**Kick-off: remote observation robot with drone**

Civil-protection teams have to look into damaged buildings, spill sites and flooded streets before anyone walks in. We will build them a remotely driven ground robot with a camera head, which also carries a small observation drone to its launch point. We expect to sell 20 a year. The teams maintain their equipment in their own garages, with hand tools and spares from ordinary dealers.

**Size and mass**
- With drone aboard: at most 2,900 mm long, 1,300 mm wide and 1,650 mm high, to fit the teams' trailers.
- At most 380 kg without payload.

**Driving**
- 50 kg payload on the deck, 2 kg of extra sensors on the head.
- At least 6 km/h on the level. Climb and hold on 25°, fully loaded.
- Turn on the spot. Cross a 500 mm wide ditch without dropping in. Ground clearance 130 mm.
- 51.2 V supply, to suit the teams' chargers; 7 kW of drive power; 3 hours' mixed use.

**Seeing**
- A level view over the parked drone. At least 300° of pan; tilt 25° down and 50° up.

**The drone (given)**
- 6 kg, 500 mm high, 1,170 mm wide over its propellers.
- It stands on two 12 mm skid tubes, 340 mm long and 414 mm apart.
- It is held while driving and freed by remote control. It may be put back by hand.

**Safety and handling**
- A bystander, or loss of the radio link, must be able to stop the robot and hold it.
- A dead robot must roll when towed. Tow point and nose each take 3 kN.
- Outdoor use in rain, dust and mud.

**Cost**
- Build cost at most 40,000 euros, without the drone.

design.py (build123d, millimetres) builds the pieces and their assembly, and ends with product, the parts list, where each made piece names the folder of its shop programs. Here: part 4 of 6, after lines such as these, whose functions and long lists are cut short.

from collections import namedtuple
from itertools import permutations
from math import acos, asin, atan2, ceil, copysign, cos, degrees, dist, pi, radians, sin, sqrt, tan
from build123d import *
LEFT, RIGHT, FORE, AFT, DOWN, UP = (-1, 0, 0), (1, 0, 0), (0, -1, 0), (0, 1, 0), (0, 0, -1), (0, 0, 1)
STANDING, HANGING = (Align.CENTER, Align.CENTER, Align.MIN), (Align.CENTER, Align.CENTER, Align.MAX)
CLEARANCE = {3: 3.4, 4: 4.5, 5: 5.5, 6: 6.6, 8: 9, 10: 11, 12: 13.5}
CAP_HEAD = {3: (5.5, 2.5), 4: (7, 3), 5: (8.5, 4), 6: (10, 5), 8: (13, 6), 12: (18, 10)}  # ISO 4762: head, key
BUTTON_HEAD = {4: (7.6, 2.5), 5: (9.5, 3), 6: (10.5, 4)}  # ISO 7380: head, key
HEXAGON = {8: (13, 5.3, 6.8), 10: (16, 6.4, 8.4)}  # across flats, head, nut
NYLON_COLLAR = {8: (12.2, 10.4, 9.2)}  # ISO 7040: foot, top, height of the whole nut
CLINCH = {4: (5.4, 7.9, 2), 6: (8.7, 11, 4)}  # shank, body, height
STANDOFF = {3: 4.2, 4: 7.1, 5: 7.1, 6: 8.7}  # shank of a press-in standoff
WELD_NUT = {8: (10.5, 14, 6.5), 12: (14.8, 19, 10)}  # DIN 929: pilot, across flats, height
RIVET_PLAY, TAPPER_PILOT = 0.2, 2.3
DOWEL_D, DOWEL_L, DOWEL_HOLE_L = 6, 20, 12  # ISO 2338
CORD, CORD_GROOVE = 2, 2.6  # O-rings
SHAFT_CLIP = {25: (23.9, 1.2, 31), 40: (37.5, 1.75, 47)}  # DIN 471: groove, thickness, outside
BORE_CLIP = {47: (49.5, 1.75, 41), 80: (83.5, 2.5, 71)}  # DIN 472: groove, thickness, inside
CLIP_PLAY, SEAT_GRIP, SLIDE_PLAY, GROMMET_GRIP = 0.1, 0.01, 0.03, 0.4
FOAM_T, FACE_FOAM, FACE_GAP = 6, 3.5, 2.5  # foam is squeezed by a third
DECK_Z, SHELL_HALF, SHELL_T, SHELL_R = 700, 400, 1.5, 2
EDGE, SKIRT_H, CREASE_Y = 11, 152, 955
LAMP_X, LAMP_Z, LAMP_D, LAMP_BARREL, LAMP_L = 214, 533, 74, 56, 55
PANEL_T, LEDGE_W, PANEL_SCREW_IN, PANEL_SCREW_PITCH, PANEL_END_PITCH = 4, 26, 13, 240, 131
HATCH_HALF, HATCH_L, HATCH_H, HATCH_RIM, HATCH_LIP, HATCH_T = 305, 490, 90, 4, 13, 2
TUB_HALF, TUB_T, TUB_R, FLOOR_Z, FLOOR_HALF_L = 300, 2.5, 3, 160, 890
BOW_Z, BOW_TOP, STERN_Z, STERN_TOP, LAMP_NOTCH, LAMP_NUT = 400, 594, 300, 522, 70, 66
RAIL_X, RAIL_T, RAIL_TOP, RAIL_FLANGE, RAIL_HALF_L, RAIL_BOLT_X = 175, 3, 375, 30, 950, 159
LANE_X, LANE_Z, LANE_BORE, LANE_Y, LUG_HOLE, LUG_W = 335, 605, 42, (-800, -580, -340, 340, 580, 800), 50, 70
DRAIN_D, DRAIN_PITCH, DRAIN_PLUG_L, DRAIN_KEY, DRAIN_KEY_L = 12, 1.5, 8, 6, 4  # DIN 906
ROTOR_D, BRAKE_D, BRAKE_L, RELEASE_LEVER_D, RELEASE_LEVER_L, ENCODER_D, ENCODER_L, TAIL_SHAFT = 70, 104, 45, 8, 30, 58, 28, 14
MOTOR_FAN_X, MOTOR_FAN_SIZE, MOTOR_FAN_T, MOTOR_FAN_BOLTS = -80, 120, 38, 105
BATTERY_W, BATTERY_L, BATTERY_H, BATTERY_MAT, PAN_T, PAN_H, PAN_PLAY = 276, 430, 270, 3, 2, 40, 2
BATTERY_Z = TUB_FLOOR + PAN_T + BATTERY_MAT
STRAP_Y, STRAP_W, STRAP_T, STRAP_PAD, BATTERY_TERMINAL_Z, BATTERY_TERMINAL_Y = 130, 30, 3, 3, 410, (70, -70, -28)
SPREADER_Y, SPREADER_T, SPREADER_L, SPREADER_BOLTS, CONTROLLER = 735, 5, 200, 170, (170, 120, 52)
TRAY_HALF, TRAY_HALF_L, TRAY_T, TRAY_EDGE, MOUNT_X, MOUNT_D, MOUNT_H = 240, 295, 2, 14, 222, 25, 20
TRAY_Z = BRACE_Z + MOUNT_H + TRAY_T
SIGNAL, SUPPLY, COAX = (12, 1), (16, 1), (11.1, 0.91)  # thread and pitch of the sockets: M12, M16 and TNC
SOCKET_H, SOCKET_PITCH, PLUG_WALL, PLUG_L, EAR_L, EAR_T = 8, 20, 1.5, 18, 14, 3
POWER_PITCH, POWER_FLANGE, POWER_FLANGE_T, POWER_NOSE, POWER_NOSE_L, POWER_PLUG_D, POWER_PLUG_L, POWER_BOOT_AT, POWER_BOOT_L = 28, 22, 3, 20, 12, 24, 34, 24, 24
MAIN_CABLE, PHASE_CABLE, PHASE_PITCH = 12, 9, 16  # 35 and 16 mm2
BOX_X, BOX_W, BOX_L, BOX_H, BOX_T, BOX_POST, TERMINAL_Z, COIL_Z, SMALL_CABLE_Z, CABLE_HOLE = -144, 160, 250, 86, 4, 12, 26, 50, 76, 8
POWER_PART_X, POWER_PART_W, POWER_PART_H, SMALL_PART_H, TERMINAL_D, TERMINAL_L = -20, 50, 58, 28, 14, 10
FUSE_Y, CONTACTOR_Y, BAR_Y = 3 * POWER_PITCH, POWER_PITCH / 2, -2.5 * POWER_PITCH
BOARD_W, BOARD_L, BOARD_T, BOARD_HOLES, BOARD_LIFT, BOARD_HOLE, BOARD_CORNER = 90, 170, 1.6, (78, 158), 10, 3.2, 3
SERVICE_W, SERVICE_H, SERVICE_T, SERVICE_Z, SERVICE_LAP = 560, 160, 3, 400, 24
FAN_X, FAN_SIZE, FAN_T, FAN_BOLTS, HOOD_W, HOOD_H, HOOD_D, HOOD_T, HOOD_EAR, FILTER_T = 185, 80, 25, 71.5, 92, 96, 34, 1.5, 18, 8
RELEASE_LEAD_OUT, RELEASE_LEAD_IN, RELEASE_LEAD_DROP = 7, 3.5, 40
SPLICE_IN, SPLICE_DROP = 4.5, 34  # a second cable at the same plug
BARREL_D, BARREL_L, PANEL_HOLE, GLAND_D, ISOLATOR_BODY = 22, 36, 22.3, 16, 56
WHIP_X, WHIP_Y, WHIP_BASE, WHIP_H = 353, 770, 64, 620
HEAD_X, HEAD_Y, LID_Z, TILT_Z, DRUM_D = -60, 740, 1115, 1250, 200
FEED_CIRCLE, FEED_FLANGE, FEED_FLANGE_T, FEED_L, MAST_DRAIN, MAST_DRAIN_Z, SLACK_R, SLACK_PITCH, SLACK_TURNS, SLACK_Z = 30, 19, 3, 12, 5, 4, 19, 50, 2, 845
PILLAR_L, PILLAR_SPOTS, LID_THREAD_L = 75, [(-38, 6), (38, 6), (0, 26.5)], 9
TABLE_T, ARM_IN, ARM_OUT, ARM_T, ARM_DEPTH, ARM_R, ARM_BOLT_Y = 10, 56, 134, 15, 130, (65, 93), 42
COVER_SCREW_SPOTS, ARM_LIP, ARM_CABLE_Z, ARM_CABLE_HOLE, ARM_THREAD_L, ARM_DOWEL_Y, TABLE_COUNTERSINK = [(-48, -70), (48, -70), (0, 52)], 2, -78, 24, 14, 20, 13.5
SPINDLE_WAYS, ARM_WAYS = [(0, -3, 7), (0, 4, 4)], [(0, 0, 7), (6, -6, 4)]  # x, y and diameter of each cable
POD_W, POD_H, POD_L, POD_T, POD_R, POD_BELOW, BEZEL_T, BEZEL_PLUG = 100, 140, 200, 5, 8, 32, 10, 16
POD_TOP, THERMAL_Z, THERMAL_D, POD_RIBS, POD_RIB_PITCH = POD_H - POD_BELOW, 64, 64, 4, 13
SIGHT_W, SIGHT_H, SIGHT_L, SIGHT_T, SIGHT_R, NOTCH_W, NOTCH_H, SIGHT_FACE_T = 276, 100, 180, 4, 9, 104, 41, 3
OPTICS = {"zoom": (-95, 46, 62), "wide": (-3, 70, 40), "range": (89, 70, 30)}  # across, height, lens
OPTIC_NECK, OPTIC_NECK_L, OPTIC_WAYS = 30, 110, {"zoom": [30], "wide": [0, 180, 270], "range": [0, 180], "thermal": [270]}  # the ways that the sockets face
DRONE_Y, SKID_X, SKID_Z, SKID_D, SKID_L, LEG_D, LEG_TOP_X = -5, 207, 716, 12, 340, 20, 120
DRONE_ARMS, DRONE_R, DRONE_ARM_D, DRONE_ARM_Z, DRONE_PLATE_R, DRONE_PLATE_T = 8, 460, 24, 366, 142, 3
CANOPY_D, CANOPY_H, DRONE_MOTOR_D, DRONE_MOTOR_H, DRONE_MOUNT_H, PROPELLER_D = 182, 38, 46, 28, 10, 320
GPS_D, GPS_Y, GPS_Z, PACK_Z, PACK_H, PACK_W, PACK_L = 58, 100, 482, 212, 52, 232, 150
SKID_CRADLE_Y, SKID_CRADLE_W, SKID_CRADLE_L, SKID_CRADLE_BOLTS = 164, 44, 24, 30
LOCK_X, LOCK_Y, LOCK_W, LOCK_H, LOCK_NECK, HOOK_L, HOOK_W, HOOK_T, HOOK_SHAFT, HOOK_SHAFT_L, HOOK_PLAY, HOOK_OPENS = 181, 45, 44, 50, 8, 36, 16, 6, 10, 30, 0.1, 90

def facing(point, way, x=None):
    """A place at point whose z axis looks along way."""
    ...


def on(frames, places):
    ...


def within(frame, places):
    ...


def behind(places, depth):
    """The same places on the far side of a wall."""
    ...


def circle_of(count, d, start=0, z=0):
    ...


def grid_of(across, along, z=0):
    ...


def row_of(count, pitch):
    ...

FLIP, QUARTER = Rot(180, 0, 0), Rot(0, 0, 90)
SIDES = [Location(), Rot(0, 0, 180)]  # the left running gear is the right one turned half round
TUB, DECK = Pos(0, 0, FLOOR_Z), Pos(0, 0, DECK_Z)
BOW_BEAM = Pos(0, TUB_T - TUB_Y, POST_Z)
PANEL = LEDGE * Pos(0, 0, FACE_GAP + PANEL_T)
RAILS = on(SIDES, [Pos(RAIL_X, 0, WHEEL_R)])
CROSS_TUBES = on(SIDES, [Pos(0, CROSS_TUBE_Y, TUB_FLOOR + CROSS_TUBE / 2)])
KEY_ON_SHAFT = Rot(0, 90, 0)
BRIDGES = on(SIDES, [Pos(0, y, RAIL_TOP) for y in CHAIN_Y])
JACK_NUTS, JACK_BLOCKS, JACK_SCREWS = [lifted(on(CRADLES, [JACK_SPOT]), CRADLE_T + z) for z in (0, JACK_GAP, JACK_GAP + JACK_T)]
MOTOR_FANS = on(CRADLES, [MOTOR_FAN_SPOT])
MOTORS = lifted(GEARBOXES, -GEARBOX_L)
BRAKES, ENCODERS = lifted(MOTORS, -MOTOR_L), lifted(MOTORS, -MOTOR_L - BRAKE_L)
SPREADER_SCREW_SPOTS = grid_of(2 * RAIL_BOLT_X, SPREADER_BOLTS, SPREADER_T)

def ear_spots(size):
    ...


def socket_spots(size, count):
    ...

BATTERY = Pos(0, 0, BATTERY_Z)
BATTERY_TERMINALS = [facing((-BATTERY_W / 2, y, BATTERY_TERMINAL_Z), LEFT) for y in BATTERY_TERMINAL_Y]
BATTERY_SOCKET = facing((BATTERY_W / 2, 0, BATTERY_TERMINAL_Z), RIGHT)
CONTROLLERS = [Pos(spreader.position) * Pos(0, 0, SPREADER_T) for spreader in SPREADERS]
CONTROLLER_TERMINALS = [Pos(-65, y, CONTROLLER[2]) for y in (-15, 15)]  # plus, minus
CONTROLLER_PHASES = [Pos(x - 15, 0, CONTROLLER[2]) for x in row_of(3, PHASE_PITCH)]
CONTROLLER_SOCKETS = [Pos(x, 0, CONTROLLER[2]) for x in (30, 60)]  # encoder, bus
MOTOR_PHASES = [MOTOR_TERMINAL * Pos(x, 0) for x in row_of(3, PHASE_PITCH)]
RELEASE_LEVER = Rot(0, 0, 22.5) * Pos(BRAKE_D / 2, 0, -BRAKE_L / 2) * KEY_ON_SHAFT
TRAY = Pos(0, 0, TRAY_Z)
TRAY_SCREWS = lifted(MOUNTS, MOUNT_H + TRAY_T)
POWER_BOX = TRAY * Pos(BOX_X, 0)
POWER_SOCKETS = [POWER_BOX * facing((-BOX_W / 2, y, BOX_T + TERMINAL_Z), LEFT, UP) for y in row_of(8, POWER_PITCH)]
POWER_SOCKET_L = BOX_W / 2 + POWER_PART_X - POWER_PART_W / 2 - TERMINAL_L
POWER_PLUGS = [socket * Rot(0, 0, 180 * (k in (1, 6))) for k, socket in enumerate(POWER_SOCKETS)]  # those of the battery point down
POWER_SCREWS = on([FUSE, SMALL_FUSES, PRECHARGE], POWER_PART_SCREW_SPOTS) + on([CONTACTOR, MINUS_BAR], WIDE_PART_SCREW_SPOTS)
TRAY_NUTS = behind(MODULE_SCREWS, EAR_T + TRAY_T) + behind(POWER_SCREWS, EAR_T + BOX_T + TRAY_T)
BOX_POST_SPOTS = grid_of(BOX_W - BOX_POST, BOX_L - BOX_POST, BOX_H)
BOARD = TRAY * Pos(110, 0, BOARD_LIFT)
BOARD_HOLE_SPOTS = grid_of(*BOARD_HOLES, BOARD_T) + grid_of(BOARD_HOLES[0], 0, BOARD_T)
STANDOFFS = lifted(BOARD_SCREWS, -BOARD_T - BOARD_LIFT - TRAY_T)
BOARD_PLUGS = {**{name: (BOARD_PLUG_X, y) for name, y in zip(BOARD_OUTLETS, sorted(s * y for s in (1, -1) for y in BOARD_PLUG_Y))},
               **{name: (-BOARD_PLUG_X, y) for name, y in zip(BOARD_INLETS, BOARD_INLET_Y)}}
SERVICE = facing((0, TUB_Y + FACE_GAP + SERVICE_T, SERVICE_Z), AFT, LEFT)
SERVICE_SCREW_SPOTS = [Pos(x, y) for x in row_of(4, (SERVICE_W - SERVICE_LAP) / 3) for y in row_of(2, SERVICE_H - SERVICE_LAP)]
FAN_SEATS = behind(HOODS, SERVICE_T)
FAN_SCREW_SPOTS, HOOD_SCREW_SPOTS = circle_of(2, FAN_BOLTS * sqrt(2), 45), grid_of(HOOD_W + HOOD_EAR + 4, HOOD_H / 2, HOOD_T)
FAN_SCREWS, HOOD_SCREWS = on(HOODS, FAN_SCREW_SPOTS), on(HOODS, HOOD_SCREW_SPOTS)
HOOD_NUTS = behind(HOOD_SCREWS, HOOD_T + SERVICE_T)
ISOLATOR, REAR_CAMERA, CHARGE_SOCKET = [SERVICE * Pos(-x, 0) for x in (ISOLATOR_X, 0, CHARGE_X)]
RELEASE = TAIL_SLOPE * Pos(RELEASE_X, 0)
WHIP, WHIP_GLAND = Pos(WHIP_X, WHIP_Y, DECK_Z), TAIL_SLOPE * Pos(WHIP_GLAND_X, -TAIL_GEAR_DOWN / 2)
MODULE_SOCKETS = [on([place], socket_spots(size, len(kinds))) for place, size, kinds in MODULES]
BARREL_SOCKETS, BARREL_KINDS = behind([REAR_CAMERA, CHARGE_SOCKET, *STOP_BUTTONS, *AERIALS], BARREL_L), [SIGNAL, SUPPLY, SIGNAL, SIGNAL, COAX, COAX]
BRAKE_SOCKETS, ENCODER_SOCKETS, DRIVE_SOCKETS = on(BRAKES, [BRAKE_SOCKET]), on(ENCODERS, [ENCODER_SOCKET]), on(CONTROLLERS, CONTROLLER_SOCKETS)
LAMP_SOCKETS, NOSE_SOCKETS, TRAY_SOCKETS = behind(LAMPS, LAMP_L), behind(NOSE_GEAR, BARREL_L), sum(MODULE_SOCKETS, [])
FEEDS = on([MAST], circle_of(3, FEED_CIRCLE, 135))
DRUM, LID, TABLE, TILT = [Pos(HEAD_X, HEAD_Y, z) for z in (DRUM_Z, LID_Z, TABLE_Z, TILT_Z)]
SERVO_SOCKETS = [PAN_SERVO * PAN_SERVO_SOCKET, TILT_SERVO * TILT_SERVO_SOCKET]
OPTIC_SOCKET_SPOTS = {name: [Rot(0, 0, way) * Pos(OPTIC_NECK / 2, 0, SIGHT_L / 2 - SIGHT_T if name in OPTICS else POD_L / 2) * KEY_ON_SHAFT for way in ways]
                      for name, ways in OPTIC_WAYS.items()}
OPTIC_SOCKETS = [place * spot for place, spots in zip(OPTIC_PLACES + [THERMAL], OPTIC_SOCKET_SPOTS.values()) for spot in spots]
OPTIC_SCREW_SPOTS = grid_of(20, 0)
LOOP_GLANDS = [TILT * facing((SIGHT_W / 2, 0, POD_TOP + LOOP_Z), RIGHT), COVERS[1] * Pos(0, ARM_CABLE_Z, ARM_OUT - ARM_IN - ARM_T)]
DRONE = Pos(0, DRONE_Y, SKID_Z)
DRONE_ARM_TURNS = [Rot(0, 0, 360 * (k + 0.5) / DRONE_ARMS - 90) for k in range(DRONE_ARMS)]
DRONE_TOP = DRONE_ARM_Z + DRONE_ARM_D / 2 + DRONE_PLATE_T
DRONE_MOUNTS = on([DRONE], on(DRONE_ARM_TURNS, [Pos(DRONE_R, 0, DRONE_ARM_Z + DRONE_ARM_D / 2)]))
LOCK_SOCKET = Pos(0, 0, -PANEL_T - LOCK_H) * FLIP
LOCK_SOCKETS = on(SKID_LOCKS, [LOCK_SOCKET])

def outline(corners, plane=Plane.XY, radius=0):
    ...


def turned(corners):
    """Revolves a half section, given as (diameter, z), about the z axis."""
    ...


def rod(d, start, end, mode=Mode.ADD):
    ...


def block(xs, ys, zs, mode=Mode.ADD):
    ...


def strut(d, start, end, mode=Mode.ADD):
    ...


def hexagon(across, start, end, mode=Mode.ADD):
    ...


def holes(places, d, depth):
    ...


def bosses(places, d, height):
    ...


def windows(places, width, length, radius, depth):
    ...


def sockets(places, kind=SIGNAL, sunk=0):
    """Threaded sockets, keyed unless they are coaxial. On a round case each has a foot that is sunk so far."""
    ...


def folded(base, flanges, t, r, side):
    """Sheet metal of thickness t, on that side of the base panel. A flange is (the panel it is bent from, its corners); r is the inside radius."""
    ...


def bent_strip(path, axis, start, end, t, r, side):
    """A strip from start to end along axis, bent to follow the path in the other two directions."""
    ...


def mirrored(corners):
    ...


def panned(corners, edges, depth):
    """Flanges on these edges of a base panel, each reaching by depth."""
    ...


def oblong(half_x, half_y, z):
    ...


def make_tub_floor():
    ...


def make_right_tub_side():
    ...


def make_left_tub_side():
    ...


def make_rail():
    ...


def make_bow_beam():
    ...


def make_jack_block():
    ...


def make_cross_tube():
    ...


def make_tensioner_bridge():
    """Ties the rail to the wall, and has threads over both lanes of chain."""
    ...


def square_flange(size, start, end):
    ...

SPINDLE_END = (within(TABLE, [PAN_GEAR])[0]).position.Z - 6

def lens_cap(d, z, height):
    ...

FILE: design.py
def optic(name):
    """A camera: a neck with its sockets and two threads at the back, the body, and a lens in its hood."""
    lens, length = (OPTICS[name][2], SIGHT_L - SIGHT_T) if name in OPTICS else (THERMAL_D, POD_L)
    turned([(0, 0), (OPTIC_NECK, 0), (OPTIC_NECK, OPTIC_NECK_L), (lens + 4, OPTIC_NECK_L), (lens + 4, length - 0.5), (lens, length - 0.5), (lens, length + 5),
            (lens - 7, length + 5), (lens - 12, length - 3), (0, length - 3)])
    lens_cap(lens - 14, length - 3, lens / 10)
    holes(OPTIC_SCREW_SPOTS, 4, 9)
    sockets(OPTIC_SOCKET_SPOTS[name], sunk=4)


def make_zoom_camera():
    with BuildPart() as camera:
        optic("zoom")
    return camera.part


def make_wide_camera():
    with BuildPart() as camera:
        optic("wide")
    return camera.part


def make_rangefinder():
    with BuildPart() as camera:
        optic("range")
    return camera.part


def make_thermal_camera():
    with BuildPart() as camera:
        optic("thermal")
    return camera.part


# Drone
def make_drone_frame():
    low = DRONE_ARM_Z - DRONE_ARM_D / 2
    with BuildPart() as frame:
        with BuildSketch(Plane.XY.offset(low - DRONE_PLATE_T), Plane.XY.offset(DRONE_TOP - DRONE_PLATE_T)):
            RegularPolygon(DRONE_PLATE_R, DRONE_ARMS, rotation=180 / DRONE_ARMS)
        extrude(amount=DRONE_PLATE_T)
        rod(90, low, DRONE_TOP)
        with Locations(*on(DRONE_ARM_TURNS, [Pos(DRONE_PLATE_R - 38, 0, DRONE_ARM_Z)])):
            Box(44, DRONE_ARM_D + 8, DRONE_ARM_D)
        with Locations(*on(DRONE_ARM_TURNS, [Pos(DRONE_PLATE_R - 30, 0, DRONE_ARM_Z) * KEY_ON_SHAFT])):
            Cylinder(DRONE_ARM_D / 2 - 0.5, DRONE_R - DRONE_PLATE_R + 2, align=STANDING)
        for s in (1, -1):
            block((s * 60, s * (LEG_TOP_X + 10)), (-20, 20), (low - 34, low))  # leg mount
            strut(LEG_D, (s * LEG_TOP_X, 0, low - 26), tuple(leg_point(s, 34)))
            strut(10, (s * 45, -130, low - 45), (s * 45, 130, low - 45))  # payload rail
            for y in (-55, 55):
                block((s * 39, s * 51), (y - 4, y + 4), (PACK_Z + PACK_H, low))
        block((-PACK_W / 2 + 25, PACK_W / 2 - 25), (-PACK_L / 2 - 45, PACK_L / 2), (PACK_Z + PACK_H, PACK_Z + PACK_H + DRONE_PLATE_T))
        strut(5, (0, GPS_Y, DRONE_TOP - 1), (0, GPS_Y, GPS_Z - 4))
        with Locations((0, GPS_Y, GPS_Z)):
            Cone(GPS_D / 2, GPS_D / 2 - 7, 7, align=STANDING)
            Cone(8, GPS_D / 2, 7, align=HANGING)
    return frame.part


def leg_point(side, z):
    """The middle of a leg at height z."""
    return Vector(side * (SKID_X + (LEG_TOP_X - SKID_X) * z / (DRONE_ARM_Z - DRONE_ARM_D / 2 - 26)), 0, z)


def make_drone_tee():
    with BuildPart() as tee:
        strut(SKID_D + 7, (0, -24, 0), (0, 24, 0))
        strut(LEG_D + 4, tuple(leg_point(1, 4) - leg_point(1, 0)), tuple(leg_point(1, 44) - leg_point(1, 0)))
        strut(LEG_D, tuple(leg_point(1, 34) - leg_point(1, 0)), tuple(leg_point(1, 50) - leg_point(1, 0)), Mode.SUBTRACT)
        strut(SKID_D, (0, -24, 0), (0, 24, 0), Mode.SUBTRACT)
    return tee.part


def make_drone_skid():
    with BuildPart() as skid:
        strut(SKID_D, (0, -SKID_L / 2, 0), (0, SKID_L / 2, 0))
        fillet(skid.edges().filter_by(GeomType.CIRCLE), 3)
    return skid.part


def make_drone_canopy():
    with BuildPart() as canopy:
        with BuildSketch(Plane.XZ):
            with BuildLine():
                Spline((CANOPY_D / 2, 0), (CANOPY_D / 2 - 14, CANOPY_H - 12), (0, CANOPY_H), tangents=((0, 1), (-1, 0)))
                Polyline((0, CANOPY_H), (0, 0), (CANOPY_D / 2, 0))
            make_face()
        revolve(axis=Axis.Z)
    return canopy.part


def make_drone_arm_lock():
    with BuildPart() as lock:
        extrude(outline([(-15, 0), (15, 0), (13, 13), (2, 15), (-13, 8)], Plane.XZ), 7, both=True)
    return lock.part


def make_drone_motor_mount():
    with BuildPart() as mount:
        rod(DRONE_MOTOR_D + 2, DRONE_MOUNT_H - 3, DRONE_MOUNT_H)
        block((-28, 16), (-15, 15), (-DRONE_ARM_D + 2, DRONE_MOUNT_H - 3))
        chamfer(mount.faces().sort_by(Axis.Z)[0].edges(), 5)
    return mount.part


def make_drone_motor_base():
    with BuildPart() as base:
        turned([(0, 0), (DRONE_MOTOR_D - 6, 0), (DRONE_MOTOR_D - 2, 5), (DRONE_MOTOR_D - 6, 5), (DRONE_MOTOR_D - 6, DRONE_MOTOR_H - 6), (0, DRONE_MOTOR_H - 6)])
        Hole(2.55)
    return base.part


def make_drone_motor_bell():
    with BuildPart() as bell:
        turned([(0, 1), (5, 1), (5, DRONE_MOTOR_H - 5.9), (DRONE_MOTOR_D - 5, DRONE_MOTOR_H - 5.9), (DRONE_MOTOR_D - 5, 6), (DRONE_MOTOR_D, 6),
                (DRONE_MOTOR_D, DRONE_MOTOR_H - 5), (DRONE_MOTOR_D - 14, DRONE_MOTOR_H), (0, DRONE_MOTOR_H)])
    return bell.part


BLADE_ROWS = [(0.04, 13, 20), (0.3, 34, 18), (0.65, 27, 12), (1, 9, 7)]  # share of the radius, chord, twist


def blade_section(place, chord):
    with BuildSketch(Plane(place)) as section:
        Ellipse(chord / 2, chord / 14)
    return section.sketch.face()


def propeller(hand):
    for side in SIDES:
        places = [side * facing((share * PROPELLER_D / 2, 0, 6), RIGHT, AFT) * Rot(0, 0, hand * twist) for share, _, twist in BLADE_ROWS]
        loft([blade_section(place, row[1]) for place, row in zip(places, BLADE_ROWS)])
    rod(22, 0, 11)


def make_left_propeller():
    with BuildPart() as blades:
        propeller(1)
    return blades.part


def make_right_propeller():
    with BuildPart() as blades:
        propeller(-1)
    return blades.part


def make_drone_battery():
    with BuildPart() as battery:
        block((-PACK_W / 2, PACK_W / 2), (-PACK_L / 2, PACK_L / 2), (0, PACK_H))
        fillet(battery.edges().filter_by(Axis.Y), 18)
    return battery.part


def make_drone_camera():
    with BuildPart() as camera:
        block((-18, 18), (-18, 18), (0, -44))
        fillet(camera.edges().filter_by(Axis.Z), 4)
        strut(22, (0, -18, -26), (0, -28, -26))
        strut(15, (0, -25, -26), (0, -28, -26), Mode.SUBTRACT)
    return camera.part


def make_drone_aerial():
    with BuildPart() as aerial:
        turned([(0, 0), (7, 0), (7, -8), (16, -12), (16, -52), (10, -56), (0, -56)])
    return aerial.part


def make_skid_cradle():
    """A pocket for one end of a skid: open upward for take-off, shut sideways and endways. The drone is set back in it by hand."""
    r, axis, end = SKID_D / 2 + 0.2, SKID_Z - PANEL.position.Z + 0.2, SKID_L / 2 - SKID_CRADLE_Y + 1.5
    with BuildPart() as cradle:
        block((-SKID_CRADLE_W / 2, SKID_CRADLE_W / 2), (-SKID_CRADLE_L / 2, SKID_CRADLE_L / 2), (0, 5))
        block((-10, 10), (-SKID_CRADLE_L / 2, SKID_CRADLE_L / 2), (0, axis + 8))
        strut(2 * r, (0, -SKID_CRADLE_L, axis), (0, end, axis), Mode.SUBTRACT)
        extrude(outline([(-r, axis), (r, axis), (r + 2, axis + 8), (-r - 2, axis + 8)], Plane.XZ.offset(-end)), 2 * SKID_CRADLE_L, FORE, mode=Mode.SUBTRACT)
        holes(grid_of(SKID_CRADLE_BOLTS, 0), CLEARANCE[4], 5)
    return cradle.part


def make_skid_lock():
    with BuildPart() as lock:
        square_flange(LOCK_W, -PANEL_T - LOCK_H, -PANEL_T)
        rod(BARREL_D, -PANEL_T, LOCK_NECK)
        holes([Pos(0, 0, LOCK_NECK)], HOOK_SHAFT + 0.1, HOOK_SHAFT_L)
        sockets([LOCK_SOCKET])
    return lock.part


def make_skid_hook():
    """Swings over a skid and holds the drone down."""
    under = SKID_Z + SKID_D / 2 + HOOK_PLAY - PANEL.position.Z
    with BuildPart() as hook:
        with BuildSketch(Plane.XY.offset(under)):
            SlotCenterPoint(((HOOK_L - HOOK_W / 2) / 2, 0), (0, 0), HOOK_W)
        extrude(amount=HOOK_T)
        chamfer(hook.faces().sort_by(Axis.Z)[0].edges(), HOOK_T / 3)
        rod(HOOK_SHAFT, LOCK_NECK - HOOK_SHAFT_L + 0.1, under)
    return hook.part


def make_radio_control():
    with BuildPart() as control:
        block((-83, 83), (-48, 62), (0, 44))
        chamfer(control.edges().filter_by(Axis.Z), 16)
        chamfer(control.faces().sort_by(Axis.Z)[0].edges(), 10)
        for x in (-40, 40):
            strut(7, (x, -40, 16), (x, -72, 3.6))  # carrying bar
        strut(7, (-44, -72, 3.6), (44, -72, 3.6))
        strut(8, (-68, -40, 25), (-68, -52, 25))
        strut(8, (-68, -52, 21), (-68, -52, 232))  # aerial
    return control.part

def make_radio_control_face():
    with BuildPart() as face:
        block((-80, 80), (-45, 60), (0, 14))
        chamfer(face.edges().filter_by(Axis.Z), 16)
        chamfer(face.faces().sort_by(Axis.Z)[-1].edges(), 5)
        holes(grid_of(84, 0, 14), 44, 5)
        bosses(grid_of(84, 0, 9), 7, 26)
        bosses([Pos(x, -32, 14) for x in (-58, -20, 20, 58)], 6, 12)
    return face.part


# Electrics
def make_battery():
    with BuildPart() as battery:
        Box(BATTERY_W, BATTERY_L, BATTERY_H, align=STANDING)
        fillet(battery.edges(), 8)
        windows(grid_of(0, BATTERY_L - 70, BATTERY_H), 110, 30, 10, 20)  # grips
        bosses(within(BATTERY, BATTERY_TERMINALS), TERMINAL_D + 4, TERMINAL_L)
        sockets(within(BATTERY, [BATTERY_SOCKET]))
    return battery.part


def make_battery_mat():
    with BuildPart() as mat:
        Box(BATTERY_W - 4, BATTERY_L - 4, BATTERY_MAT, align=HANGING)
    return mat.part


STRAP_RISE = BATTERY_Z + BATTERY_H + STRAP_PAD - 0.5 - RAIL_TOP


def make_battery_strap():
    half = [(BATTERY_W / 2 + PAN_PLAY, STRAP_RISE), (BATTERY_W / 2 + PAN_PLAY, 0), (RAIL_X, 0)]
    with BuildPart() as strap:
        bent_strip([(-x, z) for x, z in reversed(half)] + half, 1, -STRAP_W / 2, STRAP_W / 2, STRAP_T, STRAP_T, UP)
        holes(grid_of(2 * RAIL_BOLT_X, 0), CLEARANCE[6], 4)
    return strap.part


def make_strap_pad():
    with BuildPart() as pad:
        Box(BATTERY_W - 20, STRAP_W, STRAP_PAD, align=HANGING)
    return pad.part


def make_heat_spreader():
    with BuildPart() as spreader:
        with BuildSketch():
            RectangleRounded(2 * RAIL_X, SPREADER_L, 8)
        extrude(amount=SPREADER_T)
        holes(SPREADER_SCREW_SPOTS, CLEARANCE[6], SPREADER_T)
        holes(ear_spots(CONTROLLER), CLINCH[4][0], 2 * SPREADER_T)
    return spreader.part


def cased(size, fins=0, screws=None):
    """A unit in its case, on a plate with two ears."""
    length, width, height = size
    with BuildSketch() as plate:
        RectangleRounded(length + 2 * EAR_L, width, 4)
    extrude(plate.sketch, EAR_T)
    with BuildSketch() as case:
        RectangleRounded(length, width, 4)
    extrude(case.sketch, height)
    if fins:
        with Locations(*[Pos(0, s * (width / 2 - 7 * k), height) for s in (1, -1) for k in range(1, fins + 1)]):
            Box(length, 3.5, 9, align=HANGING, mode=Mode.SUBTRACT)
    holes(screws or ear_spots(size), CLEARANCE[4], EAR_T)


def make_motor_controller():
    with BuildPart() as controller:
        cased(CONTROLLER, 4)
        bosses(CONTROLLER_TERMINALS, TERMINAL_D + 4, TERMINAL_L)
        bosses(CONTROLLER_PHASES, TERMINAL_D, TERMINAL_L)
        sockets(CONTROLLER_SOCKETS)
    return controller.part


def make_module(size, kinds, fins=0):
    with BuildPart() as module:
        cased(size, fins)
        for place, kind in zip(socket_spots(size, len(kinds)), kinds):
            sockets([place], kind)
    return module.part


def make_tray():
    base = oblong(TRAY_HALF - TRAY_T, TRAY_HALF_L - TRAY_T, -TRAY_T)
    with BuildPart() as tray:
        folded(base, panned(base, (0, 2, 1, 3), Vector(0, 0, TRAY_T - TRAY_EDGE)), TRAY_T, TRAY_T, UP)
        holes(within(TRAY, TRAY_SCREWS), CLEARANCE[6], 4)
        holes(within(TRAY, TRAY_NUTS), CLINCH[4][0], 4)
        holes(within(TRAY, STANDOFFS), STANDOFF[3], 4)
    return tray.part


def make_tray_mount():
    with BuildPart() as mount:
        rod(MOUNT_D, 0, MOUNT_H)
        rod(6, 0, -10)
        holes([Pos(0, 0, MOUNT_H)], 6, 9)
    return mount.part


BOX_CABLE_SPOTS = [facing((50, s * BOX_L / 2, SMALL_CABLE_Z), (0, s, 0)) for s in (-1, 1)] + [facing((BOX_W / 2, 0, COIL_Z), RIGHT)]


def make_power_box():
    with BuildPart() as box:
        with BuildSketch():
            RectangleRounded(BOX_W, BOX_L, 6)
        extrude(amount=BOX_H)
        with BuildSketch(Plane.XY.offset(BOX_T)):
            RectangleRounded(BOX_W - 2 * BOX_T, BOX_L - 2 * BOX_T, 2)
            with GridLocations(BOX_W - BOX_POST, BOX_L - BOX_POST, 2, 2):
                RectangleRounded(BOX_POST, BOX_POST, 3, mode=Mode.SUBTRACT)
        extrude(amount=BOX_H, mode=Mode.SUBTRACT)
        holes(BOX_POST_SPOTS, TAPPER_PILOT, 14)
        holes(within(POWER_BOX, POWER_SCREWS), CLEARANCE[4], EAR_T + BOX_T)
        holes(within(POWER_BOX, POWER_SOCKETS), GLAND_D + 0.4, BOX_T)
        holes(BOX_CABLE_SPOTS, CABLE_HOLE, BOX_T)
    return box.part


def make_power_box_lid():
    with BuildPart() as lid:
        with BuildSketch():
            RectangleRounded(BOX_W, BOX_L, 6)
        extrude(amount=HATCH_T)
        holes(grid_of(BOX_W - BOX_POST, BOX_L - BOX_POST), CLEARANCE[3], 4)
    return lid.part


def make_power_part(poles, height, screws):
    """Fuse, contactor or bus bar; each pole meets the stud of a socket in the box's wall."""
    with BuildPart() as part:
        cased((POWER_PART_W, (poles - 1) * POWER_PITCH + 20, height), screws=screws)
        bosses([facing((-POWER_PART_W / 2, y, TERMINAL_Z), LEFT) for y in row_of(poles, POWER_PITCH)], TERMINAL_D, TERMINAL_L)
    return part.part


def make_power_socket():
    with BuildPart() as socket:
        rod(GLAND_D, -POWER_SOCKET_L, 0)
        rod(POWER_FLANGE, 0, POWER_FLANGE_T)
        rod(POWER_NOSE, 0, POWER_FLANGE_T + POWER_NOSE_L)
    return socket.part


def make_power_plug():
    with BuildPart() as plug:
        rod(POWER_PLUG_D, POWER_FLANGE_T, POWER_FLANGE_T + POWER_PLUG_L)
        rod(POWER_NOSE, 0, POWER_FLANGE_T + POWER_NOSE_L, Mode.SUBTRACT)
        strut(MAIN_CABLE + 4, (0, 0, POWER_BOOT_AT), (POWER_BOOT_L, 0, POWER_BOOT_AT))
    return plug.part


def make_small_power_part():
    with BuildPart() as part:
        cased((POWER_PART_W, 28, SMALL_PART_H))
    return part.part


def make_vehicle_board():
    with BuildPart() as board:
        with BuildSketch():
            RectangleRounded(BOARD_W, BOARD_L, BOARD_CORNER)
        extrude(amount=BOARD_T)
        holes(BOARD_HOLE_SPOTS, BOARD_HOLE, BOARD_T)
    return board.part


def make_service_panel():
    with BuildPart() as panel:
        with BuildSketch():
            RectangleRounded(SERVICE_W, SERVICE_H, 8)
            with GridLocations(2 * FAN_X, 0, 2, 1):
                for k, y in enumerate(row_of(7, 11)):
                    with Locations((0, y)):
                        SlotOverall(2 * round(sqrt((FAN_SIZE / 2 - 2) ** 2 - y * y)), 7, mode=Mode.SUBTRACT)
        extrude(amount=-SERVICE_T)
        holes(SERVICE_SCREW_SPOTS, CLEARANCE[5], SERVICE_T)
        holes(within(SERVICE, FAN_SCREWS), CLEARANCE[4], SERVICE_T)
        holes(within(SERVICE, HOOD_NUTS), CLINCH[4][0], SERVICE_T)
        holes(within(SERVICE, [ISOLATOR, REAR_CAMERA, CHARGE_SOCKET]), PANEL_HOLE, SERVICE_T)
    return panel.part


def make_service_gasket():
    with BuildPart() as gasket:
        with BuildSketch():
            RectangleRounded(SERVICE_W, SERVICE_H, 8)
            RectangleRounded(SERVICE_W - 2 * SERVICE_LAP, SERVICE_H - 2 * SERVICE_LAP, 10, mode=Mode.SUBTRACT)
        extrude(amount=-FACE_FOAM)
        holes(SERVICE_SCREW_SPOTS, STANDOFF[5] + 0.4, FACE_FOAM)
    return gasket.part


def make_fan_hood():
    x, y = HOOD_W / 2, HOOD_H / 2
    front, wall = oblong(x, y, HOOD_D), [(x, -y, HOOD_D), (x, y, HOOD_D), (x, y, 0), (x, -y, 0)]
    ear = [(x, -y, 0), (x, y, 0), (x + HOOD_EAR + 2, y, 0), (x + HOOD_EAR + 2, -y, 0)]
    with BuildPart() as hood:
        folded(front, [(0, wall), (1, ear), (0, mirrored(wall)), (3, mirrored(ear)), *panned(front, [2], Vector(0, 0, -HOOD_D))], HOOD_T, SHELL_R, UP)
        holes(HOOD_SCREW_SPOTS, CLEARANCE[4], 4)
    return hood.part


def make_fan_filter():
    with BuildPart() as pad:
        rod(FAN_SIZE + 6, 0, FILTER_T)
    return pad.part


def make_fan(size, depth, bolts):
    with BuildPart() as fan:
        with BuildSketch():
            RectangleRounded(size, size, 4)
            Circle(size / 2 - 2, mode=Mode.SUBTRACT)
        extrude(amount=depth)
        rod(0.4 * size, 3, depth)
        with Locations(*on(circle_of(7, 0.6 * size, 0, depth / 2), [Rot(35, 0, 0)])):
            Box(0.28 * size, 0.7 * depth, 1.2)
        with Locations((0, 0, depth)):
            Box(size - 2, 5, 3, align=HANGING)
        holes(circle_of(4, bolts * sqrt(2), 45), 4, depth)
    return fan.part


ISOLATOR_TERMINALS = [Pos(x, 0, -SERVICE_T - ISOLATOR_BODY) * FLIP for x in (-12, 12)]


def make_isolator():
    with BuildPart() as switch:
        rod(ISOLATOR_BODY, -SERVICE_T, -SERVICE_T - ISOLATOR_BODY)
        rod(BARREL_D, -SERVICE_T, 14)
        bosses(ISOLATOR_TERMINALS, TERMINAL_D, TERMINAL_L)
        holes([Pos(0, 0, 14)], 12, 12)
    return switch.part


def make_wing_key():
    with BuildPart() as key:
        rod(12, 2, 26)
        block((-24, 24), (-4, 4), (18, 36))
        fillet(key.edges().filter_by(Axis.Y).group_by(Axis.Z)[-1], 6)
    return key.part


def barrel_with(head, kind=SIGNAL):
    """A fitting for a 22.3 panel hole: its head, as (diameter, z), on a threaded barrel with a socket of that kind, if any."""
    turned([(0, -BARREL_L), (BARREL_D, -BARREL_L), (BARREL_D, 0), *head, (0, head[-1][1])])
    if kind:
        sockets([Pos(0, 0, -BARREL_L) * FLIP], kind)


def make_brake_release():
    """Holds both brakes off for towing, and meanwhile keeps the stop circuit open."""
    with BuildPart() as release:
        barrel_with([(36, 0), (36, 12), (32, 14)], None)
        holes([Pos(0, 0, 14)], 12, 12)
    return release.part


def make_driving_camera():
    with BuildPart() as camera:
        barrel_with([(32, 0), (32, 12), (28, 14), (20, 14), (18, 10)])
        lens_cap(16, 10, 3)
    return camera.part


def make_charge_socket():
    with BuildPart() as socket:
        barrel_with([(36, 0), (36, 4), (30, 4), (30, 22), (26, 24)], SUPPLY)
    return socket.part


def make_stop_button():
    with BuildPart() as button:
        barrel_with([(44, 0), (44, 2), (30, 2), (30, 14)])
    return button.part


def make_stop_cap():
    with BuildPart() as cap:
        turned([(0, 14), (22, 14), (22, 20), (40, 22), (40, 28), (0, 28)])
        lens_cap(40, 28, 6)
    return cap.part


def make_satellite_aerial():
    with BuildPart() as aerial:
        barrel_with([(56, 0), (56, 10), (44, 20)], COAX)
    return aerial.part


def make_video_aerial():
    with BuildPart() as aerial:
        barrel_with([(38, 0), (38, 8), (30, 16), (24, 76), (16, 82)], COAX)
    return aerial.part


def make_whip_aerial():
    with BuildPart() as whip:
        turned([(0, 0), (WHIP_BASE, 0), (WHIP_BASE, 14), (WHIP_BASE - 10, 26), (26, 34), (14, 36), (14, 62), (7, 66), (7, 90), (3, 96), (3, 230), (8, 232), (8, 262),
                (2.5, 264), (2.5, WHIP_H - 6), (6, WHIP_H - 6), (6, WHIP_H), (0, WHIP_H)])
    return whip.part


def make_lamp_body():
    with BuildPart() as lamp:
        turned([(0, -LAMP_L), (LAMP_BARREL - 8, -LAMP_L), (LAMP_BARREL, 6 - LAMP_L), (LAMP_BARREL, 0), (LAMP_D, 0), (LAMP_D, 8), (LAMP_D - 4, 10), (LAMP_D - 6, 10),
                (LAMP_D - 6, 6), (LAMP_BARREL, 6), (LAMP_BARREL, 9), (LAMP_BARREL - 14, 4), (0, 4)])
        sockets([Pos(0, 0, -LAMP_L) * FLIP])
    return lamp.part


def make_lamp_nut():
    with BuildPart() as nut:
        rod(LAMP_NUT, 0, 6)
        Hole(LAMP_BARREL / 2)
        with PolarLocations(LAMP_NUT / 2, 4):
            Box(4, 6, 6, align=STANDING, mode=Mode.SUBTRACT)
    return nut.part


def make_lamp_halo():
    with BuildPart() as halo:
        turned([(LAMP_BARREL, 6), (LAMP_D - 6, 6), (LAMP_D - 6, 10), (LAMP_BARREL, 9)])
    return halo.part


def make_lamp_lens():
    with BuildPart() as lens:
        lens_cap(LAMP_BARREL - 16, 4, 12)
    return lens.part


def make_plug(kind):
    d, outside = kind[0], kind[0] + 2 * PLUG_WALL
    with BuildPart() as plug:
        turned([(d, 0), (outside, 0), (outside, 11), (outside - 4, PLUG_L), (0, PLUG_L), (0, 2.5), (d - 4.2, 2.5), (d - 4.2, SOCKET_H), (d, SOCKET_H)])
        if kind != COAX:
            block((d / 2 - 2.5, d / 2 - 1.1), (-0.7, 0.7), (2.5, SOCKET_H))  # key
    return plug.part


# Standard parts
def shank(d, length, start=0):
    turned([(0, start), (d, start), (d, 0.12 * d - length), (0.76 * d, -length), (0, -length)])


def make_cap_screw(d, length):
    head, key = CAP_HEAD[d]
    with BuildPart() as screw:
        shank(d, length)
        turned([(0, 0), (head, 0), (head, 0.9 * d), (0.9 * head, d), (0, d)])
        hexagon(key, 0.45 * d, d, Mode.SUBTRACT)
    return screw.part


def make_button_screw(d, length):
    head, key = BUTTON_HEAD[d]
    with BuildPart() as screw:
        shank(d, length)
        rod(head, 0, 0.08 * d)
        lens_cap(head, 0.08 * d, 0.52 * d)
        hexagon(key, 0.22 * d, d, Mode.SUBTRACT)
    return screw.part


def make_countersunk_screw(d, length):
    with BuildPart() as screw:
        shank(d, length)
        turned([(0, 0), (2.24 * d, 0), (d, -0.62 * d), (0, -0.62 * d)])
        hexagon(BUTTON_HEAD[d][1], -0.44 * d, 0, Mode.SUBTRACT)
    return screw.part


def make_hex_bolt(d, length):
    with BuildPart() as bolt:
        shank(d, length)
        hexagon(HEXAGON[d][0], 0, HEXAGON[d][1])
    return bolt.part


def make_set_screw(d, length):
    with BuildPart() as screw:
        shank(d, length)
        hexagon(d / 2, -d / 2, 0, Mode.SUBTRACT)
    return screw.part


def make_drain_plug():
    with BuildPart() as plug:
        shank(DRAIN_D, DRAIN_PLUG_L)
        hexagon(DRAIN_KEY, -DRAIN_KEY_L, 0, Mode.SUBTRACT)
    return plug.part


def make_tapping_screw(length):
    with BuildPart() as screw:
        turned([(0, 2.4), (3.6, 2.4), (5.5, 1.4), (5.5, 0), (2.9, 0), (2.9, 2.3 - length), (0.6, -length), (0, -length)])
        with Locations(*circle_of(2, 0, 0, 2.4), Pos(0, 0, 2.4) * QUARTER):
            Box(2.8, 0.7, 1.3, align=HANGING, mode=Mode.SUBTRACT)
    return screw.part


def make_nut(d, across, height):
    with BuildPart() as nut:
        hexagon(across, 0, height)
        Hole(d / 2)
    return nut.part


def make_nylon_insert_nut(d):
    (across, _, height), (foot, top, whole) = HEXAGON[d], NYLON_COLLAR[d]
    with BuildPart() as nut:
        hexagon(across, 0, height)
        turned([(0, height), (foot, height), (top, whole), (0, whole)])
        Hole(d / 2)
    return nut.part


def make_weld_nut(d):
    pilot, across, height = WELD_NUT[d]
    with BuildPart() as nut:
        hexagon(across, 0, height)
        rod(pilot - 0.1, 0, -1)
        Hole(d / 2)
    return nut.part


def make_dowel():
    with BuildPart() as dowel:
        rod(DOWEL_D, 0, DOWEL_L)
        chamfer(dowel.edges().filter_by(GeomType.CIRCLE), DOWEL_D / 10)
    return dowel.part


def make_o_ring(bore):
    with BuildPart() as ring:
        Torus((bore + CORD) / 2, CORD / 2)
    return ring.part


def make_clinch_nut(d):
    shank_d, body, height = CLINCH[d]
    with BuildPart() as nut:
        turned([(d, -0.9), (shank_d, -0.9), (shank_d, 0), (body, 0), (body, height), (d, height)])
    return nut.part


def make_ring(bore, outside, width):
    with BuildPart() as ring:
        rod(outside, 0, width)
        Hole(bore / 2)
    return ring.part


def make_insert(d, length):
    with BuildPart() as insert:
        rod(d + 1, 0, -length)
        Hole(d / 2)
    return insert.part


def make_rivet(d, grip):
    with BuildPart() as rivet:
        rod(d, 0, -grip)
        lens_cap(1.75 * d, 0, 0.6 * d)
        lens_cap(1.75 * d, -grip, -0.6 * d)
    return rivet.part


def make_key(width, height, length):
    with BuildPart() as key:
        with BuildSketch():
            SlotOverall(length - 0.2, width - 0.02)
        extrude(amount=height)
    return key.part


def make_inner_ring(bearing):
    bore, outside, width = bearing
    with BuildPart() as ring:
        rod(bore + 0.32 * (outside - bore), 0, width)
        Hole(bore / 2)
    return ring.part


def make_outer_ring(bearing):
    """With its balls and seals."""
    bore, outside, width = bearing
    race, land = bore + 0.32 * (outside - bore) + 0.1, outside - 0.3 * (outside - bore)
    with BuildPart() as ring:
        turned([(race, 0.3), (land, 0.3), (land, 0), (outside, 0), (outside, width), (land, width), (land, width - 0.3), (race, width - 0.3)])
    return ring.part


def make_circlip(bore, outside, width):
    with BuildPart() as clip:
        rod(outside, 0, width)
        Hole(bore / 2)
        block((0, outside), (-bore / 10, bore / 10), (0, width), Mode.SUBTRACT)
    return clip.part


def make_shaft_seal(shaft, outside, width):
    with BuildPart() as seal:
        turned([(outside, 0), (outside, width), (shaft, width), (shaft, width - 1.5), (shaft + 2, width / 2), (shaft, 2), (shaft + 4, 1), (shaft + 6, width - 2), (outside - 5, width - 2), (outside - 5, 0)])
    return seal.part


def make_grommet():
    with BuildPart() as grommet:
        half = [(LANE_BORE, 3.5), (LUG_HOLE + 8, 3.5), (LUG_HOLE + 8, TUB_T / 2), (LUG_HOLE, TUB_T / 2)]
        turned(half + [(d, -z) for d, z in reversed(half)])
    return grommet.part


def make_cable_seal(d, ways):
    with BuildPart() as seal:
        turned([(0, 2), (d + 6, 2), (d + 6, 0), (d + GROMMET_GRIP, 0), (d + GROMMET_GRIP, -9), (d - 1, -10), (0, -10)])
        for x, y, way in ways:
            holes([Pos(x, y)], way, 10)
    return seal.part


def make_gland():
    with BuildPart() as gland:
        hexagon(19, 0, 3.5)
        turned([(0, -8), (GLAND_D, -8), (GLAND_D, 0), (15.2, 0), (15.2, 5.5), (21.2, 5.5), (21.2, 19), (15.2, 25), (0, 25)])
        Hole(9 / 2)
    return gland.part


def make_pillar():
    with BuildPart() as pillar:
        hexagon(8, 0, PILLAR_L)
        shank(5, 7)
        holes([Pos(0, 0, PILLAR_L)], 5, 10)
    return pillar.part


# Cables
def out(place, z=0):
    return (place * Pos(0, 0, z)).position


def listed(through):
    return [[body, [round(v, 2) for v in spot], [round(v, 3) for v in way]] for body, spot, way in through]


def cable(d, corners, finish="black rubber", bodies=()):
    """A cable along the corners, bent at a little over three diameters. bodies: the body of each corner; the last one named holds on."""
    corners = [Vector(corner) for corner in corners]
    bodies = [*bodies, *[bodies[-1] if bodies else "hull"] * len(corners)]
    ways = [(b - a).normalized() for a, b in zip(corners, corners[1:])]
    through = [(bodies[0], corners[0], ways[0])]
    for body, corner, before, after in zip(bodies[1:], corners[1:], ways, ways[1:]):
        lead = 3.3 * d * tan(radians(before.get_angle(after)) / 2)
        through += [(body, corner - before * lead, before), (body, corner + after * lead, after)] if lead > 0.1 else [(body, corner, after)]
    through.append((bodies[len(ways)], corners[-1], ways[-1]))
    return {"d": d, "finish": finish, "through": listed(through)}


def up_to(spot, z):
    return Vector(spot.X, spot.Y, z)


def jumper(d, start, end, z):
    return cable(d, [start, up_to(start, z), up_to(end, z), end])


def signal_run(d, start, slot, y):
    """From a socket on the tray up to its slot in the right lane, and along that to y."""
    x, z = LANE_X + slot[0], LANE_Z + slot[1]
    return [start, up_to(start, z), (x, start.Y, z), (x, y, z)]


def signal_drop(d, start, slot, end):
    return cable(d, signal_run(d, start, slot, end.Y) + [up_to(end, LANE_Z + slot[1]), end])


def signal_to_end(d, start, slot, socket, reach=PLUG_L):
    """Along the right lane to a fitting in the nose or the tail."""
    y = (LANE_Y[-1] + 60) * (1 if socket.position.Y > 0 else -1)
    return cable(d, signal_run(d, start, slot, y) + [out(socket, reach + 36), out(socket, reach)])


def power_run(plug, slot, y):
    """From a plug on the power box to its slot in the left lane, and along that to y."""
    x, z, start = -LANE_X + slot[0], LANE_Z + slot[1], boot_of(plug)
    return [start, up_to(start, z), (x, start.Y, z), (x, y, z)]


def boot_of(plug):
    return out(plug * Pos(POWER_BOOT_L, 0), POWER_BOOT_AT)


def power_drop(plug, slot, controller, pole, finish):
    end = out(controller * CONTROLLER_TERMINALS[pole], TERMINAL_L)
    return cable(MAIN_CABLE, power_run(plug, slot, end.Y) + [up_to(end, LANE_Z + slot[1]), end], finish)


def battery_riser(pole, plug, finish):
    start, end = out(BATTERY_TERMINALS[pole], TERMINAL_L), boot_of(plug)
    return cable(MAIN_CABLE, [start, up_to(end, start.Z), end], finish)


def release_cable(across, lane, brake):
    """A Bowden cable from the release on the tail, along a lane, to the lever of a brake."""
    start, lever = behind([RELEASE * Pos(across, 0)], BARREL_L)[0], brake * RELEASE_LEVER * Pos(RELEASE_LEVER_D / 2, 0, RELEASE_LEVER_L - 4)
    return cable(5, [out(start), out(start, 40), (lane[0], LANE_Y[-1] + 60, lane[1]), (lane[0], lever.position.Y, lane[1]), out(lever * Pos(60, 0)), out(lever)])


def feed_run(d, start, slot, feed, z):
    """Along the right lane to a feed-through under the mast, with a loop that lets the rear hatch be lifted and unplugged."""
    end = out(feed, -FEED_L - PLUG_L)
    return cable(d, signal_run(d, start, slot, LANE_Y[-1] + 60) + [(end.X, HEAD_Y - 140, z), up_to(end, z), end])


def slack_coil(d, feed, way, onward):
    """From a feed-through up the mast in loose turns, which take up the panning, then through its way in the spindle and onward."""
    start, climb = feed * Pos(0, 0, FEED_FLANGE_T + PLUG_L), SLACK_PITCH / (2 * pi * SLACK_R)
    spindle, axis = out(TABLE * Pos(way[:2]), SPINDLE_END), Location((HEAD_X, HEAD_Y, SLACK_Z), feed.orientation)
    coil = [Plane(axis * Rot(0, 0, -90 * (k + 0.5)) * Pos(SLACK_R, 0, SLACK_PITCH * k / 4)) for k in range(4 * SLACK_TURNS)]
    run = cable(d, [spindle, up_to(spindle, onward[0].Z), *onward], bodies=["pan"])
    turns = [("hull", out(start), Vector(UP)), *[("hull", turn.origin, (Vector(0, 0, climb) - turn.y_dir).normalized()) for turn in coil]]
    return run | {"through": listed(turns) + run["through"]}


def board_plug(name, across=0):
    x, y = BOARD_PLUGS[name]
    return out(BOARD * Pos(x, y + across), BOARD_T)


def in_box(x, y, z):
    return out(POWER_BOX * Pos(x, y), z)


def cables():
    red, black = "red rubber", "black rubber"
    minus_fore, minus_in, minus_aft, feed_fore, feed_aft, switched, fuse_in, fuse_out = POWER_PLUGS
    volts_24, volts_12, relay, radio, computer, navigator = [[out(socket, PLUG_L) for socket in row] for row in MODULE_SOCKETS]
    rear_camera, charger, right_stop, left_stop, satellite, video = BARREL_SOCKETS
    left_nose_stop, right_nose_stop, nose_camera = NOSE_SOCKETS
    nose_splice = left_nose_stop * Pos(0, -SPLICE_IN)
    rear, front = CONTROLLERS
    isolator = on([ISOLATOR], ISOLATOR_TERMINALS)
    tail_y, riser_x, small_top, part_side = LANE_Y[-1] + 60, (TUB_HALF + TRAY_HALF) / 2, BOX_T + SMALL_PART_H, POWER_PART_X + POWER_PART_W / 2
    live_y = CONTACTOR_Y + POWER_PITCH  # the contactor's pole on the battery's side
    charge_start, battery_plug = out(BATTERY_TERMINALS[2], TERMINAL_L), out(BATTERY_SOCKET, PLUG_L)
    power = [
        battery_riser(0, fuse_in, red), battery_riser(1, minus_in, black),
        *[cable(MAIN_CABLE, power_run(plug, slot, tail_y + 20) + [out(pole, 90), out(pole, TERMINAL_L)], red) for plug, slot, pole in zip((fuse_out, switched), ((7, 7), (-7, 7)), isolator)],
        power_drop(feed_aft, (7, -7), rear, 0, red), power_drop(minus_aft, (-7, -7), rear, 1, black),
        power_drop(feed_fore, (-7, 7), front, 0, red), power_drop(minus_fore, (7, 7), front, 1, black),
        cable(6, [charge_start, (-riser_x - 8, charge_start.Y, charge_start.Z), (-riser_x - 8, charge_start.Y, LANE_Z + 17), (-LANE_X, charge_start.Y, LANE_Z + 17),
                  (-LANE_X, tail_y, LANE_Z + 17), out(charger, 70), out(charger, PLUG_L)]),
        # Plus and minus of the fuse block, and the precharge unit's lead from the contactor's load side
        *[cable(3, [in_box(part_side, y, z), in_box(part_side + 16, y, z), in_box(part_side + 16, to_y, z), in_box(36, to_y, z)], finish)
          for y, to_y, z, finish in ((live_y, -42, 18, red), (BAR_Y - POWER_PITCH, -70, 18, black), (CONTACTOR_Y, 58, 26, red))],
        cable(3, [in_box(50, live_y, small_top), in_box(50, live_y, SMALL_CABLE_Z), in_box(-10, live_y, SMALL_CABLE_Z), in_box(-10, live_y, BOX_T + POWER_PART_H)], red),
        cable(3, [in_box(part_side, 12, COIL_Z), in_box(42, 12, COIL_Z), in_box(42, 68, COIL_Z), in_box(42, 68, small_top)]),
        *[cable(4, [in_box(50, y, small_top), in_box(50, y, SMALL_CABLE_Z), in_box(50, s * (BOX_L / 2 + 10), SMALL_CABLE_Z), up_to(inlet, TRAY_Z + SMALL_CABLE_Z), inlet])
          for y, s, inlet in ((-68, -1, volts_24[1]), (-42, 1, volts_12[1]))],
        jumper(5, volts_24[0], board_plug("supply"), LANE_Z + 20), jumper(5, volts_12[0], computer[0], LANE_Z + 20),
    ]
    drives = [
        *[jumper(PHASE_CABLE, start, out(controller * phase, TERMINAL_L), LANE_Z - 12) | {"finish": "orange rubber"} for motor, controller in zip(MOTORS, CONTROLLERS)
          for start, phase in zip(sorted((out(motor * spot, TERMINAL_L) for spot in MOTOR_PHASES), key=lambda spot: spot.X), CONTROLLER_PHASES)],
        *[jumper(5, out(encoder, PLUG_L), out(socket, PLUG_L), LANE_Z - 50) for encoder, socket in zip(ENCODER_SOCKETS, DRIVE_SOCKETS[::2])],
        signal_drop(5, board_plug("rear brake"), (-11, 11), out(BRAKE_SOCKETS[0], PLUG_L)), signal_drop(5, board_plug("front brake"), (-11, -4), out(BRAKE_SOCKETS[1], PLUG_L)),
        signal_drop(5, board_plug("rear drive"), (-11, 4), out(DRIVE_SOCKETS[1], PLUG_L)), signal_drop(5, board_plug("front drive"), (-4, 4), out(DRIVE_SOCKETS[3], PLUG_L)),
        *[signal_drop(3, board_plug("fans"), (-17, 0), out(fan * Pos(MOTOR_FAN_SIZE / 2 - 16, -MOTOR_FAN_SIZE / 2), MOTOR_FAN_T / 3)) for fan in MOTOR_FANS],
        release_cable(-5, (17 - LANE_X, LANE_Z), BRAKES[0]), release_cable(5, (LANE_X - 11, LANE_Z - 11), BRAKES[1]),
    ]
    coil = in_box(part_side, 0, COIL_Z)
    gland_run = [out(WHIP_GLAND, -45), out(WHIP_GLAND, 48), (WHIP_X, CREASE_Y - 30, DECK_Z + 6), (WHIP_X, WHIP_Y + WHIP_BASE / 2, DECK_Z + 6)]
    contacts, splice = behind([RELEASE * Pos(0, RELEASE_LEAD_OUT)], BARREL_L)[0], right_stop * Pos(0, -RELEASE_LEAD_IN)
    locks = [(board_plug("locks", across), out(socket, PLUG_L)) for across, socket in zip((-2, 2), LOCK_SOCKETS)]
    signals = [
        cable(4, [relay[0], up_to(relay[0], LANE_Z - 15), (coil.X + 125, coil.Y - 60, LANE_Z - 15), (coil.X + 125, coil.Y, coil.Z), coil]),
        jumper(5, relay[1], board_plug("safety"), LANE_Z - 10), jumper(5, board_plug("computer"), computer[1], LANE_Z - 10),
        jumper(5, computer[2], radio[0], LANE_Z + 32), jumper(5, navigator[1], computer[3], LANE_Z + 28),
        cable(5, [board_plug("battery"), up_to(board_plug("battery"), LANE_Z - 50), (riser_x, board_plug("battery").Y, LANE_Z - 50), (riser_x, 0, battery_plug.Z), battery_plug]),
        signal_to_end(4, relay[2], (11, 11), left_stop), signal_to_end(4, relay[3], (11, 4), right_stop),
        # The nose's stop buttons share a plug at the relay with the tail's left one, and both driving cameras share one at the computer
        signal_to_end(4, relay[2] - Vector(0, SPLICE_IN, 0), (-11, 14), left_nose_stop), signal_to_end(4, computer[4] - Vector(0, SPLICE_IN, 0), (-4, 17), nose_camera),
        cable(4, [out(right_nose_stop, PLUG_L), out(right_nose_stop, SPLICE_DROP), out(nose_splice, SPLICE_DROP), out(nose_splice, PLUG_L)]),
        cable(4, [out(contacts), out(contacts, RELEASE_LEAD_DROP), out(splice, RELEASE_LEAD_DROP), out(splice, PLUG_L)]),
        signal_to_end(4, radio[1], (11, -4), video), signal_to_end(4, navigator[0], (4, 11), satellite), signal_to_end(5, computer[4], (-4, -4), rear_camera),
        cable(4, signal_run(4, radio[2], (11, -11), tail_y) + gland_run),
        *[signal_to_end(4, board_plug("lamps", across), slot, lamp) for across, slot, lamp in zip((-2, 2), ((11, -11), (4, -11)), LAMP_SOCKETS)],
        *[signal_to_end(3, board_plug("fans", across), slot, facing(out(fan, FAN_T) + Vector(0, 0, FAN_SIZE / 2 - 1), FORE), 0) for across, slot, fan in zip((2, -2), ((4, -4), (4, 4)), FAN_SEATS)],
        *[cable(4, [start, up_to(start, LANE_Z + 4), (end.X / 2, end.Y - 160, LANE_Z + 4), up_to(end, LANE_Z + 4), end]) for start, end in locks],  # slack to lift the deck panel
    ]
    def in_head(u, v, z):
        return Vector(HEAD_X + u, HEAD_Y + v, TILT_Z + z)
    zoom, wide_right, wide_left, wide_down, ranger_right, ranger_left, thermal = [out(socket, PLUG_L) for socket in OPTIC_SOCKETS]
    pan_servo, tilt_servo = [[out(socket, reach) for reach in (PLUG_L + 15, PLUG_L)] for socket in SERVO_SOCKETS]
    way_y, way_z, pan_feed = ARM_WAYS[1][0], ARM_CABLE_Z + ARM_WAYS[1][1], out(FEEDS[2], FEED_FLANGE_T + PLUG_L)
    head = [
        feed_run(7, computer[5], (-4, -12), FEEDS[0], 650), feed_run(4, board_plug("head", 2), (-4, 11), FEEDS[1], 660), feed_run(4, board_plug("head", -2), (-4, 4), FEEDS[2], 670),
        slack_coil(7, FEEDS[0], SPINDLE_WAYS[0], [in_head(ARM_IN - 16, 0, ARM_CABLE_Z), out(LOOP_GLANDS[1], 25)]),
        slack_coil(4, FEEDS[1], SPINDLE_WAYS[1], [in_head(ARM_IN - 16, way_y, way_z), in_head(tilt_servo[0].X - HEAD_X, way_y, way_z), *tilt_servo]),
        cable(4, [pan_feed, up_to(pan_feed, SLACK_Z - 20), (HEAD_X, HEAD_Y, SLACK_Z), (HEAD_X, HEAD_Y, pan_servo[0].Z), pan_servo[0] - Vector(0, 40, 0), *pan_servo]),
        {"d": 7, "finish": black, "through": listed([("pan", out(LOOP_GLANDS[1], 25), RIGHT), ("pan", in_head(ARM_OUT + 100, 70, 0), (0.3, 0.2, 1)),
                                                     ("tilt", out(LOOP_GLANDS[0], 25), LEFT), ("tilt", ranger_right, LEFT)])},
        *[cable(4, corners, bodies=["tilt"]) for corners in ([ranger_left, wide_right], [wide_left, out(OPTIC_SOCKETS[0], PLUG_L + 15), zoom], [wide_down, thermal])],
    ]
    drone = [
        *[cable(3, [out(mount * Pos(x, 0), z) for x, z in ((21, 12.5), (35, 12.5), (35, -32), (-42, -32), (-58, -23))], bodies=["drone"]) for mount in DRONE_MOUNTS],
        cable(5, [out(DRONE * Pos(x, -PACK_L / 2 + 10), z) for x, z in ((PACK_W / 2, PACK_Z + 26), (PACK_W / 2 + 18, PACK_Z + 26), (PACK_W / 2 + 18, PACK_Z + 80), (90, PACK_Z + 100),
                                                                      (90, DRONE_ARM_Z - DRONE_ARM_D / 2 - DRONE_PLATE_T))], bodies=["drone"]),
    ]
    return power + drives + signals + head + drone


def placed(piece, places):
    return [place * piece for place in places]


def standoff(d, length):
    return make_ring(d, STANDOFF[d], length)


def shaft_clip(d):
    groove, width, outside = SHAFT_CLIP[d]
    return make_circlip(groove, outside, width)

def bore_clip(d):
    groove, width, inside = BORE_CLIP[d]
    return make_circlip(inside, groove, width)


if __name__ == "__main__":
    assembly = Compound(children=[
        TUB * make_tub_floor(),  # Tub floor-1
        TUB * make_right_tub_side(),  # Right tub side-1
        TUB * SIDES[1] * make_left_tub_side(),  # Left tub side-1
        *placed(make_rail(), RAILS),  # Rail
        *placed(make_cross_tube(), CROSS_TUBES),  # Cross tube
        BOW_BEAM * make_bow_beam(),  # Bow beam-1
        *placed(make_jack_block(), JACK_BLOCKS),  # Jack block
        *placed(make_tensioner_bridge(), BRIDGES),  # Tensioner bridge
